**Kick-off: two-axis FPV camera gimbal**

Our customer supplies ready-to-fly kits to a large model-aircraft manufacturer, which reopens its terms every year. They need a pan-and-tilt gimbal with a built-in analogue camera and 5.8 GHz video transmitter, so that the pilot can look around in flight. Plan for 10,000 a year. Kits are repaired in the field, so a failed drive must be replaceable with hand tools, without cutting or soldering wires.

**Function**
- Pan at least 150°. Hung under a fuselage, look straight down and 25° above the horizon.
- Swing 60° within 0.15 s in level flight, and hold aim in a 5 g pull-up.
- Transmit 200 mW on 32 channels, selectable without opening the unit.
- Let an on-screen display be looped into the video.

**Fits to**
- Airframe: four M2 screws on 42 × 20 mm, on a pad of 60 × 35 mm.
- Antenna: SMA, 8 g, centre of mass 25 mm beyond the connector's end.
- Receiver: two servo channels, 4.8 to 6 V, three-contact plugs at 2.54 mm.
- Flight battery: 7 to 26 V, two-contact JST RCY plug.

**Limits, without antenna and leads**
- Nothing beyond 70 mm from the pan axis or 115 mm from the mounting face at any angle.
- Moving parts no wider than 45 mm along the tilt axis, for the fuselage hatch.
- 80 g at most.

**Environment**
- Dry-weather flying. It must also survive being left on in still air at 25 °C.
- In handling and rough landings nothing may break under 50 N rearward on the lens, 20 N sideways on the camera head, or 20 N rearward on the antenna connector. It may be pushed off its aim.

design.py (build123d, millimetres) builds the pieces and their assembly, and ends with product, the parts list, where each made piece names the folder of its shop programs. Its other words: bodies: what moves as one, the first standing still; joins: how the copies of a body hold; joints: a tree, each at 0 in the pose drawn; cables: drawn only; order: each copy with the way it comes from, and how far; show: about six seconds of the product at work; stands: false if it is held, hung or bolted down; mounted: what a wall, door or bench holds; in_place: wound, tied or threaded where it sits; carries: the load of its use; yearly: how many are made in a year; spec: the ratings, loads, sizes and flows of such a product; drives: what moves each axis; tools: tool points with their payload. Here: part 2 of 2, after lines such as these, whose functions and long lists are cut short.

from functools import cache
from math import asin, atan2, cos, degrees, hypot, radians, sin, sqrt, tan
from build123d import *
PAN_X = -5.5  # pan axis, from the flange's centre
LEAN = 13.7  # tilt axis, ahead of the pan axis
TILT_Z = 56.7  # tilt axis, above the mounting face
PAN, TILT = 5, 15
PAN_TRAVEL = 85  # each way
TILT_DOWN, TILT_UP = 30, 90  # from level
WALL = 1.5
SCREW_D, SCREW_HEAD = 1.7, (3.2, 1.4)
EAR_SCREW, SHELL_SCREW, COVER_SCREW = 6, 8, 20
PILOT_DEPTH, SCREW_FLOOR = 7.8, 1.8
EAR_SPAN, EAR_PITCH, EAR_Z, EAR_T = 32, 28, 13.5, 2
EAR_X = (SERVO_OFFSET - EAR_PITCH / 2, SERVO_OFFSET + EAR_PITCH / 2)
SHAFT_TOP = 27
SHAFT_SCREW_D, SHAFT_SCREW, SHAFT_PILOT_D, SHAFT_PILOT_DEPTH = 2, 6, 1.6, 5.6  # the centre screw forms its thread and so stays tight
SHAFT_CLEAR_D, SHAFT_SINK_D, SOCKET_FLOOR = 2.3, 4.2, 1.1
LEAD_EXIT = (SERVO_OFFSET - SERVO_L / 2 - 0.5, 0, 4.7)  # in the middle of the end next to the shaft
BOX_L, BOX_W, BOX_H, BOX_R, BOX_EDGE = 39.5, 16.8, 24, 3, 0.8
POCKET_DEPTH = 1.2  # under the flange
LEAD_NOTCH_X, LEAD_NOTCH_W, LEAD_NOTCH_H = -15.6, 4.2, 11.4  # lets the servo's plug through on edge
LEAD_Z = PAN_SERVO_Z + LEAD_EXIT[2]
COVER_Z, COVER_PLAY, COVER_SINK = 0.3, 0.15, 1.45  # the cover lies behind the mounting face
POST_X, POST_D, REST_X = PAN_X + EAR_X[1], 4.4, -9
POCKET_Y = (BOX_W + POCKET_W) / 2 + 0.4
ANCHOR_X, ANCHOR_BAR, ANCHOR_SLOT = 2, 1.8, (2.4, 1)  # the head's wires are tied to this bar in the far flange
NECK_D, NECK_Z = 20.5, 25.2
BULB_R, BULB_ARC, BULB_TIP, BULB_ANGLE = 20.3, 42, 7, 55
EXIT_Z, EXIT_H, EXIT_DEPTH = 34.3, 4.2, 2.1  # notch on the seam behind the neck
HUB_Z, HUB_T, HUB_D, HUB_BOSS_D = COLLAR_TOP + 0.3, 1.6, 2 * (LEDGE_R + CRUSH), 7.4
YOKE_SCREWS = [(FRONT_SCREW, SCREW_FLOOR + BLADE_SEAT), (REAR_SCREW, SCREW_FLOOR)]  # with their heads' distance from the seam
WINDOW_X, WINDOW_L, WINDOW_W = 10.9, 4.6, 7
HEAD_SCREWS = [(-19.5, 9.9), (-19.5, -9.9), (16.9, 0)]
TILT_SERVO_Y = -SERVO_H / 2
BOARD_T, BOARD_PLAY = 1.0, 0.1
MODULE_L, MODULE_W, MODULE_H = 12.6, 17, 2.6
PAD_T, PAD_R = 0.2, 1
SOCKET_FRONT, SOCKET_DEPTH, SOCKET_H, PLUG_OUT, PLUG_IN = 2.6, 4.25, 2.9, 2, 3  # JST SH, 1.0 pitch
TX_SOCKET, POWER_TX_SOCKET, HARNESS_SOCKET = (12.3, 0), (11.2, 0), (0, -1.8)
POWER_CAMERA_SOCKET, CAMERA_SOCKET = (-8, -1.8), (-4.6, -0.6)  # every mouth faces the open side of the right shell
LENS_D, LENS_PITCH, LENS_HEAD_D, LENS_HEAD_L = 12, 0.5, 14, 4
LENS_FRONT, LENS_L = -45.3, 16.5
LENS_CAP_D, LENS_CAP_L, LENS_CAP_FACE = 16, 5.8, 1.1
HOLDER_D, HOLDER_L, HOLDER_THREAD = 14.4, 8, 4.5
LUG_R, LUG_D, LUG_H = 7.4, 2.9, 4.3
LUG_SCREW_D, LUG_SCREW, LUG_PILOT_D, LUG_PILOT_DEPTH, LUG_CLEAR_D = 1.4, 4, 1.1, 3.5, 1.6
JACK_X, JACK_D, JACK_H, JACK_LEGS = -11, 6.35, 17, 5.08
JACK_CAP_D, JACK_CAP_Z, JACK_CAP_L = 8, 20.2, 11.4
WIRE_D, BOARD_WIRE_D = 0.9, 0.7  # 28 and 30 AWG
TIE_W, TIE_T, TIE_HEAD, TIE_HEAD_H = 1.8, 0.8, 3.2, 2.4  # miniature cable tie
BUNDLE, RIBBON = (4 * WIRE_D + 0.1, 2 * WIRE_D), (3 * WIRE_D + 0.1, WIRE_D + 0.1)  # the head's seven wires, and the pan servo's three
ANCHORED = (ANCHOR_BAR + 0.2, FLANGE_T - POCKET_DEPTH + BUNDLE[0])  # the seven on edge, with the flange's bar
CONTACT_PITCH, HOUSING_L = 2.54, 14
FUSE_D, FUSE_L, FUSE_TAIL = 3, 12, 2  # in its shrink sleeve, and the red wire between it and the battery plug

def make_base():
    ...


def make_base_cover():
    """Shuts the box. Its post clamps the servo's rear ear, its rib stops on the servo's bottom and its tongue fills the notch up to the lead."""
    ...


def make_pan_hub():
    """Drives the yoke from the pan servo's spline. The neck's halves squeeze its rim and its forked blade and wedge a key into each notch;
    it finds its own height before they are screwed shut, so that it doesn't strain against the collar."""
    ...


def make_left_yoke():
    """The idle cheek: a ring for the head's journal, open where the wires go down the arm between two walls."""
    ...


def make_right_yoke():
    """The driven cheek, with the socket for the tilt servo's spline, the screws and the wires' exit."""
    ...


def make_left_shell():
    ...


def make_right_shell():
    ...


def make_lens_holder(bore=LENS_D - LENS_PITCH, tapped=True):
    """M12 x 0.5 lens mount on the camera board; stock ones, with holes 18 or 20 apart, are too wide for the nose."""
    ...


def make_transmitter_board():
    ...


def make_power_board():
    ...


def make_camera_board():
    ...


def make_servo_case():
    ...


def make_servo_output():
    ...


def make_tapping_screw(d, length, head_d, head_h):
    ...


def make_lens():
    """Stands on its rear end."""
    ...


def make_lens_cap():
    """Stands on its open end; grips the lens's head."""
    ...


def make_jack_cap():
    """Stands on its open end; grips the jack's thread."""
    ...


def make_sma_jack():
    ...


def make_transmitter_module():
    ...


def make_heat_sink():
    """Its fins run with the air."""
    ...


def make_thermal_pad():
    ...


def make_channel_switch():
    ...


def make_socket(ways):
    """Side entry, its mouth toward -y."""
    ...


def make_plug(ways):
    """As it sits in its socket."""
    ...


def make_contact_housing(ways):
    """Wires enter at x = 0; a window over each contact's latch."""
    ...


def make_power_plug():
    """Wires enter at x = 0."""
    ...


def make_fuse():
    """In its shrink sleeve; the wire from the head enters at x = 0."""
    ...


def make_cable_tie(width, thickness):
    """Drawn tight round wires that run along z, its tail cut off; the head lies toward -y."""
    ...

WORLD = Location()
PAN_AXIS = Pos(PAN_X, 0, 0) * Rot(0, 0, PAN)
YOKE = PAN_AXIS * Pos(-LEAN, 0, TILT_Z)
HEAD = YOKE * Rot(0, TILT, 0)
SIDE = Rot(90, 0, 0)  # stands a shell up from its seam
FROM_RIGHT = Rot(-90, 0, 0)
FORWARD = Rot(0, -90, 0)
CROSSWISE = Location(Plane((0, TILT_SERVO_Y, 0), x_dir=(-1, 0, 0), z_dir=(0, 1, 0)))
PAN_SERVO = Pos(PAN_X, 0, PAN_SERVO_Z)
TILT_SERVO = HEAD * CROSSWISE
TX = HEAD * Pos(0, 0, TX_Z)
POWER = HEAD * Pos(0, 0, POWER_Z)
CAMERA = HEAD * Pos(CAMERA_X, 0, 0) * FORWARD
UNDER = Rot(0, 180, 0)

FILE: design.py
SOCKETS = [
    TX * Pos(*TX_SOCKET) * UNDER,
    POWER * Pos(*POWER_TX_SOCKET, BOARD_T),
    POWER * Pos(*POWER_CAMERA_SOCKET, BOARD_T),
    CAMERA * Pos(*CAMERA_SOCKET) * UNDER,
]
HARNESS = POWER * Pos(*HARNESS_SOCKET, BOARD_T)
ARM = YOKE * Rot(0, BULB_ANGLE, 0)  # x runs down the bulb's axis
ALONG_X = Location(Plane.YZ)  # a tie round wires that run along x, its head down
EXIT = YOKE * Pos(LEAN + NECK_D / 2 - WALL - 0.45, EXIT_DEPTH / 2, EXIT_Z - TILT_Z)
ANCHOR = Pos(ANCHOR_X + TIE_W / 2, POCKET_Y, POCKET_DEPTH + ANCHORED[1] / 2 - 0.05)
PAN_LEAD = Pos(LEAD_NOTCH_X, BOX_W / 2 - WALL - 1.2, LEAD_Z) * Rot(90, 0, 0) * UNDER


def hanging(at, swing, rise, roll):
    """A plug on the end of its stiff lead."""
    return Pos(*at) * Rot(0, 0, swing) * Rot(0, -rise, 0) * Rot(roll, 0, 0)


TILT_PLUG = hanging((13.9, 28, 14.9), 5, 31, -115)
PAN_PLUG = hanging((7.8, 23, 13.8), 0, 38, 70)
VIDEO_OUT_PLUG = hanging((22.8, 17, 18.9), -2, -2, 80)
VIDEO_IN_PLUG = hanging((17.8, 14, 16.2), -11, 20, 10)
POWER_LEAD = hanging((27.6, 22, 9.5), 0, 20, 80)  # where the red wire meets its fuse
FUSE = POWER_LEAD * Pos(0, -CONTACT_PITCH / 2, 0)
POWER_PLUG = POWER_LEAD * Pos(FUSE_L + FUSE_TAIL, 0, 0)


def point(frame, *xyz):
    return [round(v, 3) for v in (frame * Pos(*xyz)).position]


def way(frame, *xyz):
    return [round(v, 5) for v in ((frame * Pos(*xyz)).position - frame.position).normalized()]


if __name__ == "__main__":
    servo_case, servo_output = make_servo_case(), make_servo_output()
    ear_screw, shell_screw, cover_screw = (make_tapping_screw(SCREW_D, length, *SCREW_HEAD) for length in (EAR_SCREW, SHELL_SCREW, COVER_SCREW))
    holder_screw = make_tapping_screw(LUG_SCREW_D, LUG_SCREW, 2.7, 1.15)
    shaft_screw = make_tapping_screw(SHAFT_SCREW_D, SHAFT_SCREW, 3.8, 1.65)
    socket, plug = make_socket(3), make_plug(3)
    servo_plug, video_plug = make_contact_housing(3), make_contact_housing(1)
    assembly = Compound(children=[
        WORLD * make_base(),  # Base-1
        Pos(0, 0, COVER_Z) * make_base_cover(),  # Base cover-1
        PAN_SERVO * servo_case,  # Servo case-1
        PAN_SERVO * Rot(0, 0, PAN) * servo_output,  # Servo output-1
        PAN_SERVO * Pos(EAR_X[0], 0, EAR_Z) * UNDER * ear_screw,  # Ear screw-1
        Pos(POST_X, 0, COVER_Z + COVER_SINK) * UNDER * cover_screw,  # Cover screw-1
        PAN_AXIS * Pos(0, 0, HUB_Z) * make_pan_hub(),  # Pan hub-1
        PAN_SERVO * Pos(0, 0, SHAFT_TOP + SOCKET_FLOOR) * shaft_screw,  # Shaft screw-1
        YOKE * SIDE * make_left_yoke(),  # Left yoke-1
        YOKE * SIDE * make_right_yoke(),  # Right yoke-1
        *[YOKE * Pos(x, floor, z) * FROM_RIGHT * shell_screw for (x, z), floor in YOKE_SCREWS],  # Shell screw
        TILT_SERVO * servo_case,  # Servo case-2
        YOKE * CROSSWISE * servo_output,  # Servo output-2
        YOKE * CROSSWISE * Pos(0, 0, SHAFT_TOP + SOCKET_FLOOR) * shaft_screw,  # Shaft screw-2
        *[TILT_SERVO * Pos(x, 0, EAR_Z) * UNDER * ear_screw for x in EAR_X],  # Ear screw
        HEAD * SIDE * make_left_shell(),  # Left shell-1
        HEAD * SIDE * make_right_shell(),  # Right shell-1
        *[HEAD * Pos(x, SCREW_FLOOR, z) * FROM_RIGHT * shell_screw for x, z in HEAD_SCREWS],  # Shell screw
        TX * make_transmitter_board(),  # Transmitter board-1
        TX * Pos(0, 0, BOARD_T) * make_transmitter_module(),  # Transmitter module-1
        TX * Pos(0, 0, BOARD_T + MODULE_H) * make_thermal_pad(),  # Thermal pad-1
        TX * Pos(0, 0, BOARD_T + MODULE_H + PAD_T) * make_heat_sink(),  # Heat sink-1
        TX * Pos(WINDOW_X, 0, BOARD_T) * make_channel_switch(),  # Channel switch-1
        TX * Pos(JACK_X, 0, BOARD_T) * make_sma_jack(),  # SMA jack-1
        HEAD * Pos(JACK_X, 0, JACK_CAP_Z) * make_jack_cap(),  # Jack cap-1
        POWER * make_power_board(),  # Power board-1
        CAMERA * make_camera_board(),  # Camera board-1
        CAMERA * Pos(0, 0, BOARD_T) * make_lens_holder(),  # Lens holder-1
        *[CAMERA * Pos(0, y, 0) * UNDER * holder_screw for y in (-LUG_R, LUG_R)],  # Holder screw
        HEAD * Pos(LENS_FRONT + LENS_L, 0, 0) * FORWARD * make_lens(),  # Lens-1
        HEAD * Pos(LENS_FRONT + LENS_CAP_L - LENS_CAP_FACE, 0, 0) * FORWARD * make_lens_cap(),  # Lens cap-1
        *[place * socket for place in SOCKETS],  # Socket
        *[place * plug for place in SOCKETS],  # Plug
        HARNESS * make_socket(4),  # Harness socket-1
        HARNESS * make_plug(4),  # Harness plug-1
        *[place * servo_plug for place in (PAN_PLUG, TILT_PLUG)],  # Servo plug
        *[place * video_plug for place in (VIDEO_OUT_PLUG, VIDEO_IN_PLUG)],  # Video plug
        POWER_PLUG * make_power_plug(),  # Power plug-1
        FUSE * make_fuse(),  # Fuse-1
        EXIT * ALONG_X * make_cable_tie(*reversed(BUNDLE)),  # Harness tie-1
        ANCHOR * ALONG_X * Rot(0, 0, 180) * make_cable_tie(*ANCHORED),  # Anchor tie-1
        PAN_LEAD * make_cable_tie(*RIBBON),  # Lead tie-1
    ])

# ---------------------------------------------------------------- wiring

WHITE, BLACK = "white plastic", "black plastic"
STALL = 0.15  # N m
SERVO = f"9 g micro servo, low case 23 x 12.2 x 24, 180 degrees of travel, 4.8 to 6 V, 1 A stalled, {STALL} N m"
TIE = "cable tie 71 x 1.8"


def side_by_side(count, *stations):
    """The ways of wires in a row. A station: body, frame, middle, heading, and the step from one wire to the next."""
    return [[[body, point(frame, *(Vector(at) + Vector(step) * (k - (count - 1) / 2))), way(frame, *heading)] for body, frame, at, heading, step in stations]
            for k in range(count)]


def bundled(seats, *stations):
    """The ways of wires in a bundle; a seat lies so many wires across it and through it. A station: body, frame, middle, heading, and the way across."""
    def seated(at, heading, across, seat):
        through = Vector(heading).cross(Vector(across)).normalized()
        return Vector(at) + (through.cross(Vector(heading).normalized()) * seat[0] + through * seat[1]) * WIRE_D

    return [[[body, point(frame, *seated(at, heading, across, seat)), way(frame, *heading)] for body, frame, at, heading, across in stations] for seat in seats]


def wires(colours, *stretches, d=WIRE_D):
    return [{"d": d, "finish": f"{colour} plastic", "through": [station for stretch in stretches for station in stretch[k]]} for k, colour in enumerate(colours)]


def at_plug(frame, out, order=1):
    """The wires' end in a board plug."""
    return "head", frame, (0, -SOCKET_FRONT - PLUG_OUT, SOCKET_H / 2), (0, -1 if out else 1, 0), (order, 0, 0)


def at_housing(frame, order=1):
    return "base", frame, (0, 0, 0), (1, 0, 0), (0, order * CONTACT_PITCH, 0)


# Video rail: 6 to 30 V from the flight battery, 0.35 A at 6 V, through the red plug, a 1 A fuse in the red wire and the harness to the power board; behind a diode
#   and a damping resistor, which guard the board, its step-down converter gives 5 V, 0.4 A: 0.3 A to the transmitter board and 0.07 A to the camera board, a three-wire lead each.
#   Both leads plug into the same filtered rail with the same pin-out, so that swapping them does no harm.
# Video: camera, power board, blue wire out; yellow wire in, power board, transmitter, jack. An on-screen display or the shorting pin
#   joins blue to yellow; the pin and the antenna are loose accessories
# Servo rail: 4.8 to 6 V from the receiver, 1 A each at stall, through a three-wire lead each; driver and potentiometer are in the servo.
# There is no stop button: the receiver's failsafe holds the servos.
# Heat: without slipstream the transmitter board reaches 75 C, where its thermistor has the controller cut the output to 25 mW and the module to 0.5 W.
SERVO_WIRES, HARNESS_WIRES, BOARD_WIRES = ("black", "red", "white"), ("red", "black", "blue", "yellow"), ("red", "black", "yellow")
COMBED = [(2.4, 0.5), (1.45, 0.5), (0.5, 0.5), (-2.4, 0.5), (-1.5, 0.5), (-2.4, -0.5), (-1.5, -0.5)]  # the tilt servo's three, then the harness's four
LAYERED = [(1, 0.5), (0, 0.5), (-1, 0.5), (-1.5, -0.5), (-0.5, -0.5), (0.5, -0.5), (1.5, -0.5)]
BEHIND_SERVO, ACROSS = TILT_SERVO_Y - WALL / 2, (0, 0, 1)
CABLES = [
    *wires(SERVO_WIRES, side_by_side(
        3, ("base", PAN_SERVO, LEAD_EXIT, (-1, 0, 0), (0, WIRE_D, 0)),
        *[("base", PAN_LEAD, (0, 0, z), (0, 0, 1), (-WIRE_D, 0, 0)) for z in (-TIE_W, 3)],
        ("base", WORLD, (-8, 13.5, 10.5), (1, 0, 0.5), (0, -WIRE_D, 0)),
        ("base", WORLD, (14, 11, 22), (1, 0, 0.6), (0.4, -0.4, -0.7)),
        ("base", WORLD, (18.6, 15.3, 22), (0, 0.8, -0.6), (0.8, -0.25, -0.35)),
        ("base", WORLD, (14.5, 19, 15), (-0.8, 0.1, -0.8), (0.6, 0.4, -0.5)),
        ("base", WORLD, (1.5, 16, 8), (-1, 0.1, -0.2), (0, -0.4, -0.8)),
        ("base", WORLD, (-2.5, 20.5, 7.5), (0.2, 1, 0.1), (-0.7, 0, 0.6)),
        at_housing(PAN_PLUG))),
    *wires(
        SERVO_WIRES + HARNESS_WIRES,
        # Both leads arch through the middle of the journal, clear of its rim, and share the tilt over 20 of free length
        side_by_side(3, ("head", TILT_SERVO, LEAD_EXIT, (-1, 0, 0), (0, -WIRE_D, 0)),
                     ("head", HEAD, (9.4, -8, 0.2), (0, -1, 0), (0, 0, -WIRE_D)),
                     ("head", HEAD, (6.6, BEHIND_SERVO, 0.5), (-1, 0, 0.1), (0, 0, -WIRE_D)),
                     ("head", HEAD, (1.5, -14, 0.7), (-0.2, -1, -0.2), (-0.7, 0, -0.6)))
        + side_by_side(4, at_plug(HARNESS, True),
                       ("head", HEAD, (0, BEHIND_SERVO, -5.5), (0, 0, 1), (WIRE_D, 0, 0)),
                       ("head", HEAD, (-0.1, -13.8, -1.5), (0.1, -1, 0), (0.8, 0, 0.4))),
        # Down the way in the idle cheek
        bundled(COMBED,
                ("yoke", ARM, (6.5, -17.1, 0), (1, 0.1, 0), ACROSS),
                ("yoke", ARM, (11, -16.1, 0), (1, 0.28, 0), ACROSS),
                ("yoke", ARM, (15.5, -14.5, 0), (1, 0.42, 0), ACROSS),
                ("yoke", ARM, (19.5, -12.4, 0), (1, 0.6, 0), ACROSS)),
        # Across the neck and out of its notch, then in a free loop of 70 to the anchor on the flange; the far end of the pan needs 57
        bundled(LAYERED,
                ("yoke", YOKE, (15.6, -4, -21.4), (0.25, 1, -0.2), (0.3, 0, 1)),
                *[("yoke", EXIT, (x, 0, 0), (1, 0, 0), ACROSS) for x in (-TIE_W, 2)],
                ("yoke", WORLD, (9.2, 7, 31.5), (0, 1, -0.65), (0.3, 0.5, 0.8)),
                ("base", WORLD, (2, 16.5, 24), (-1, 0.7, -0.5), (0.3, 0.8, 0.5)),
                ("base", WORLD, (-14, 23.5, 14), (-0.5, 0, -1), (-0.2, 1, 0.1)),
                ("base", WORLD, (-11, 15.5, 5), (0.7, -0.7, -0.2), (-0.1, 0.2, -1)),
                *[("base", ANCHOR, (x, 0, (ANCHORED[1] - BUNDLE[0]) / 2 + 0.05), (1, 0, 0), (0, 0, -1)) for x in (-TIE_W - 1.5, 1)]),
        side_by_side(3, ("base", WORLD, (8.5, 15.5, 4.2), (0, 1, 0), (0, 0, WIRE_D)),
                     ("base", WORLD, (3, 24, 3.8), (-0.5, 1, 0.3), (0, -0.3, WIRE_D)),
                     ("base", WORLD, (5.5, 27.8, 9), (0.7, 0, 0.7), (-0.4, -0.6, 0.5)),
                     at_housing(TILT_PLUG, -1))
        + side_by_side(2, ("base", WORLD, (12, 13.5, 6), (1, 0.7, 0.1), (0, 0.6, -0.7)),
                       ("base", WORLD, (21, 21, 8.3), (1, 0.3, 0.1), (0, 0.6, 0.7)),
                       at_housing(POWER_LEAD))
        + side_by_side(1, ("base", WORLD, (11, 10, 5.5), (1, 0, 0.5), (0, 0, 0)),
                       ("base", WORLD, (15.5, 15.8, 12.5), (0.3, 0.5, 1), (0, 0, 0)),
                       at_housing(VIDEO_OUT_PLUG))
        + side_by_side(1, ("base", WORLD, (11, 11, 4), (1, 0, 0.4), (0, 0, 0)),
                       ("base", WORLD, (13, 14, 11), (0, 0.3, 1), (0, 0, 0)),
                       at_housing(VIDEO_IN_PLUG)),
        # The red wire ends at its fuse; the black one runs on beside it to the plug
        [[]] * 4 + side_by_side(1, ("base", POWER_PLUG, (0, CONTACT_PITCH / 2, 0), (1, 0, 0), (0, 0, 0))) + [[]] * 2),
    # From the fuse to the battery plug
    *wires(("red",), side_by_side(1, *[("base", FUSE, (x, 0, 0), (1, 0, 0), (0, 0, 0)) for x in (FUSE_L, FUSE_L + FUSE_TAIL)])),
    # The two short leads, about 32 long, lie folded in the free rooms behind and ahead of the tilt servo
    *wires(BOARD_WIRES, side_by_side(
        3, at_plug(SOCKETS[1], True),
        *[("head", HEAD, (12.5, y, z), heading, (BOARD_WIRE_D, 0, 0)) for y, z, heading in (
            (-7.6, -6.2, (0, 0, 1)), (-4.5, -3.7, (0, 1, 0)), (1.5, -1.1, (0, 0, 1)), (-4.5, 1.4, (0, -1, 0)), (-7.6, 4, (0, 0, 1)))],
        at_plug(SOCKETS[0], False, -1)), d=BOARD_WIRE_D),
    *wires(BOARD_WIRES, side_by_side(
        3, at_plug(SOCKETS[2], True),
        ("head", HEAD, (-10.4, -8.8, -8.4), (-1, 0, 0), (0, -0.4, 0.6)),
        *[("head", HEAD, at, heading, (0, 0, BOARD_WIRE_D)) for at, heading in (
            ((-12.7, -5.5, -8.2), (0, 1, 0)), ((-15.1, 1, -7.9), (-1, 0, 0.1)), ((-17.4, -2.5, -7.3), (0, -1, 0.2)), ((-19.3, -7.9, -5.3), (-1, 0, 0.3)))],
        at_plug(SOCKETS[3], False, -1)), d=BOARD_WIRE_D),
]

# ---------------------------------------------------------------- assembly

LEFT, RIGHT = way(YOKE, 0, -1, 0), way(YOKE, 0, 1, 0)
AHEAD, BEHIND, ABOVE, BELOW = way(HEAD, -1, 0, 0), way(HEAD, 1, 0, 0), way(HEAD, 0, 0, 1), way(HEAD, 0, 0, -1)


def put(copies, side, travel):
    return {"put": copies, "from": side, "travel": travel}


def copies(piece, *numbers):
    return [f"{piece}-{n}" for n in numbers]


def made(folder, material, finish):
    return {"folder": folder, "material": material, "finish": finish}


def unit(name, material, finish, grams, **more):
    return {"bought": name, "material": material, "finish": finish, "grams": grams, **more}


product = {
    "name": "Two-axis FPV camera gimbal",
    "yearly": 10000,
    "pieces": {
        "Base": made("base", "ABS", WHITE),
        "Base cover": made("base_cover", "ABS", WHITE),
        "Pan hub": made("pan_hub", "acetal (POM)", WHITE),
        "Left yoke": made("left_yoke", "ABS", WHITE),
        "Right yoke": made("right_yoke", "ABS", WHITE),
        "Left shell": made("left_shell", "ABS", WHITE),
        "Right shell": made("right_shell", "ABS", WHITE),
        "Lens holder": {**made("lens_holder", "ABS", BLACK),
                        "threads": [{"male": False, "d": LENS_D, "pitch": LENS_PITCH, "from": [0, 0, HOLDER_L], "to": [0, 0, HOLDER_L - HOLDER_THREAD]}]},
        "Transmitter board": made("transmitter_board", "FR4", "green plastic"),
        "Power board": made("power_board", "FR4", "green plastic"),
        "Camera board": made("camera_board", "FR4", "green plastic"),
        "Servo case": unit(SERVO, "ABS", "#1f3f9e plastic", 8.6),
        "Servo output": unit(SERVO, "acetal (POM)", WHITE, 0.4),
        "Lens": unit("board lens M12 x 0.5, 3.6 mm, with infrared filter", "glass", BLACK, 3.5,  # glass in a black barrel
                     threads=[{"male": True, "d": LENS_D, "pitch": LENS_PITCH, "from": [0, 0, 0], "to": [0, 0, LENS_L - LENS_HEAD_L]}]),
        "Lens cap": unit("push-on cap for a board lens with a 14 head", "TPE", BLACK, 0.4),
        "Jack cap": unit("dipped dust cap for an SMA jack", "TPE", "#e0141e plastic", 0.25),
        "Transmitter module": unit("shielded 5.8 GHz 200 mW video transmitter module, tuning and power set by SPI, 5 V 1.3 W", "nickel silver", "nickel", 1.6),
        "Heat sink": unit("stick-on heat sink 13 x 13 x 4", "aluminium 6063-T6", "aluminium", 1.1),
        "Thermal pad": unit("thermal adhesive pad 13 x 13 x 0.2", "silicone", "grey rubber", 0.06),  # ceramic-filled
        "Channel switch": unit("DIP switch, 5 ways, 1.27 pitch", "PBT-GF30", BLACK, 0.2),
        "SMA jack": unit("SMA jack, straight, board mount, 17 long, 1/4-36, legs cropped to 1.8", "brass C360", "gold", 3),  # with a PTFE insulator
        "Socket": unit("JST SH socket SM03B-SRSS-TB", "PA6", "#e8e0c8 plastic", 0.08),
        "Plug": unit("JST SH plug SHR-03V-S", "PA6", WHITE, 0.05),
        "Harness socket": unit("JST SH socket SM04B-SRSS-TB", "PA6", "#e8e0c8 plastic", 0.1),
        "Harness plug": unit("JST SH plug SHR-04V-S", "PA6", WHITE, 0.06),
        "Servo plug": unit("servo plug for the receiver's 5 V supply and signal, 3 contacts, 2.54 pitch, 3 A", "PA6", BLACK, 0.5),
        "Video plug": unit("single contact plug, 2.54", "PA6", BLACK, 0.2),
        "Power plug": unit("JST RCY power plug, 2 contacts, 3 A", "PA6", "#c8102e plastic", 0.6),
        "Fuse": unit("axial fuse 1 A, 125 V, 2.4 x 7.1, soldered into the red wire under a shrink sleeve", "TPE", BLACK, 0.2),  # ceramic in a polyolefin sleeve
        "Harness tie": unit(TIE, "PA6", WHITE, 0.05),
        "Anchor tie": unit(TIE, "PA6", WHITE, 0.06),
        "Lead tie": unit(TIE, "PA6", WHITE, 0.04),
        "Ear screw": {"bought": f"TAPPING {SCREW_D}x{EAR_SCREW}"},
        "Shell screw": {"bought": f"TAPPING {SCREW_D}x{SHELL_SCREW}"},
        "Cover screw": {"bought": f"TAPPING {SCREW_D}x{COVER_SCREW}"},
        "Holder screw": {"bought": f"TAPPING {LUG_SCREW_D}x{LUG_SCREW}"},
        "Shaft screw": {"bought": f"TAPPING {SHAFT_SCREW_D}x{SHAFT_SCREW}"},
    },
    "bodies": {
        "base": ["Base-1"],
        "yoke": ["Left yoke-1", "Right yoke-1", "Pan hub-1", *copies("Servo output", 1, 2), *copies("Shaft screw", 1, 2), *copies("Shell screw", 1, 2),
                 "Harness tie-1"],
        "head": ["Left shell-1", "Right shell-1", "Servo case-2", *copies("Ear screw", 2, 3), *copies("Shell screw", 3, 4, 5), "Transmitter board-1",
                 "Transmitter module-1", "Thermal pad-1", "Heat sink-1", "Channel switch-1", "SMA jack-1", "Jack cap-1", "Power board-1",
                 "Camera board-1", "Lens holder-1", *copies("Holder screw", 1, 2), "Lens-1", "Lens cap-1",
                 *copies("Socket", 1, 2, 3, 4), *copies("Plug", 1, 2, 3, 4), "Harness socket-1", "Harness plug-1"],
    },
    "joins": [
        *[[part, "Transmitter board-1", "solder"] for part in ("Transmitter module-1", "Channel switch-1", "SMA jack-1", "Socket-1")],
        *[[part, "Power board-1", "solder"] for part in ("Socket-2", "Socket-3", "Harness socket-1")],
        ["Socket-4", "Camera board-1", "solder"],
        # The plugs hold by their friction locks and pull out by hand
        *[[f"Plug-{n}", f"Socket-{n}", "press"] for n in (1, 2, 3, 4)],
        ["Harness plug-1", "Harness socket-1", "press"],
        # The pad comes self-adhesive on both faces
        ["Thermal pad-1", "Transmitter module-1", "glue"],
        ["Heat sink-1", "Thermal pad-1", "glue"],
        ["Lens-1", "Lens holder-1", "glue"],  # a dab locks the thread once the lens is focused
        # Both caps are only pushed on, and come off before flight, when the antenna goes on the jack
        ["Lens cap-1", "Lens-1", "press"],
        ["Jack cap-1", "SMA jack-1", "press"],
        ["Harness plug-1", "Power board-1", "glue"],  # a bead of silicone over the plug and its wires keeps the tilt's flexing off the crimps
        # These lie in crush ribs, 0.08 tight; the screws press the halves over them until the seam is shut
        *[[f"{part}-1", f"{side} shell-1", "press"] for part in ("Lens holder", "SMA jack", "Camera board", "Transmitter board", "Power board")
          for side in ("Left", "Right")],
        ["Anchor tie-1", "Base-1", "tie"],
    ],
    "joints": [  # the ranges are the end points set in the radio; each servo is fitted centred in its range
        {"name": "pan", "type": "hinge", "on": "base", "moves": "yoke", "at": [PAN_X, 0, NECK_Z], "axis": [0, 0, 1], "range": [-PAN_TRAVEL - PAN, PAN_TRAVEL - PAN]},
        {"name": "tilt", "type": "hinge", "on": "yoke", "moves": "head", "at": point(YOKE, 0, 0, 0), "axis": RIGHT, "range": [-TILT_DOWN - TILT, TILT_UP - TILT]},
    ],
    "drives": [  # direct; a third of the stall torque is taken as lasting
        {"joint": "pan", "by": ["Servo case-1", "Servo output-1"], "rated": 0.05, "peak": STALL, "speed": 500, "brake": False},
        {"joint": "tilt", "by": ["Servo case-2", "Servo output-2"], "rated": 0.05, "peak": STALL, "speed": 500, "brake": False},
    ],
    "tools": [{"on": "Lens-1", "at": point(HEAD, LENS_FRONT, 0, 0), "payload_kg": 0}],  # the camera is built in; there is no outside load
    "cables": CABLES,
    "order": [
        {"put": ["Base-1"]},
        put(["Servo case-1", "Servo output-1"], [0, 0, -1], 32),
        put(["Ear screw-1"], [0, 0, -1], 24),
        {"put": ["Lead tie-1"], "in_place": "tied"},
        put(["Base cover-1"], [0, 0, -1], 18),
        put(["Cover screw-1"], [0, 0, -1], 24),
        put(["Pan hub-1"], [0, 0, 1], 6),
        put(["Shaft screw-1"], [0, 0, 1], 8),
        {"group": "camera", "steps": [
            {"put": ["Camera board-1"]},
            put(["Socket-4"], BEHIND, 5),
            put(["Lens holder-1"], AHEAD, 6),
            put(copies("Holder screw", 1, 2), BEHIND, 8),
            put(["Lens-1"], AHEAD, 6)]},
        {"group": "transmitter", "steps": [
            {"put": ["Transmitter board-1"]},
            put(["Socket-1"], BELOW, 5),
            put(["Transmitter module-1", "Channel switch-1", "SMA jack-1"], ABOVE, 6),
            put(["Thermal pad-1"], ABOVE, 18),
            put(["Heat sink-1"], ABOVE, 18)]},
        {"group": "power", "steps": [  # it goes in with its three leads on it and their far ends free
            {"put": ["Power board-1"]},
            put(["Socket-2", "Socket-3", "Harness socket-1"], ABOVE, 5),
            put(["Plug-2", "Plug-3", "Harness plug-1"], LEFT, 14)]},
        {"group": "head", "steps": [
            {"put": ["Right shell-1"]},
            put(["Servo case-2", "Servo output-2"], LEFT, 20),
            put(copies("Ear screw", 2, 3), LEFT, 22),
            put(["@transmitter"], LEFT, 26),
            put(["@power"], LEFT, 26),
            put(["@camera"], LEFT, 24),
            put(["Plug-1", "Plug-4"], LEFT, 14),  # the far ends of the two short leads
            put(["Left shell-1"], LEFT, 16),  # the four outer plugs are dropped through its journal first, one by one
            put(copies("Shell screw", 3, 4, 5), RIGHT, 22),
            put(["Left yoke-1"], LEFT, 24)]},  # with the wires pressed into its way
        put(["@head"], LEFT, 32),
        {"put": ["Harness tie-1"], "in_place": "tied"},
        put(["Right yoke-1"], RIGHT, 24),  # no wire runs in this half: its notch closes over them in plain sight
        put(["Shaft screw-2"], RIGHT, 10),
        put(copies("Shell screw", 1, 2), RIGHT, 28),
        {"put": ["Anchor tie-1"], "in_place": "tied"},
        put(["Lens cap-1"], AHEAD, 8),
        put(["Jack cap-1"], ABOVE, 10),
        put(["Power plug-1", "Fuse-1"], [0, 1, 0], 20),
        put(["Video plug-2"], [1, 0, 0], 40),
        put(["Video plug-1"], [1, 0, 0], 40),
        put(["Servo plug-1"], [0, 1, 0], 30),
        put(["Servo plug-2"], [0, 1, 0], 30),
    ],
    "show": [
        {"move": {"pan": 70, "tilt": -15}, "seconds": 1},
        {"move": {"tilt": -42}, "seconds": 0.7},
        {"move": {"pan": -80}, "seconds": 1.6},
        {"move": {"pan": -20, "tilt": 70}, "seconds": 1.5},
        {"move": {"pan": 0, "tilt": 0}, "seconds": 1.2},
    ],
    "carries": [{"on": ["SMA jack-1"], "newtons": 0.4}],  # the antenna, 8 g at five times gravity
    "stands": False,
    "mounted": ["Base-1"],
    "spec": {
        "grams": 68,
        "volts": 12, "watts": 2.1,  # the video rail
        "loads": [  # knocks in handling and landing, and each servo stalled; estimates
            {"on": "Lens-1", "newtons": 50, "way": BEHIND},
            {"on": "Left shell-1", "newtons": 20, "way": RIGHT},
            {"on": "SMA jack-1", "newtons": 20, "way": BEHIND},
            *[{"joint": joint, "newton_metres": STALL} for joint in ("pan", "tilt")],
        ],
    },
}
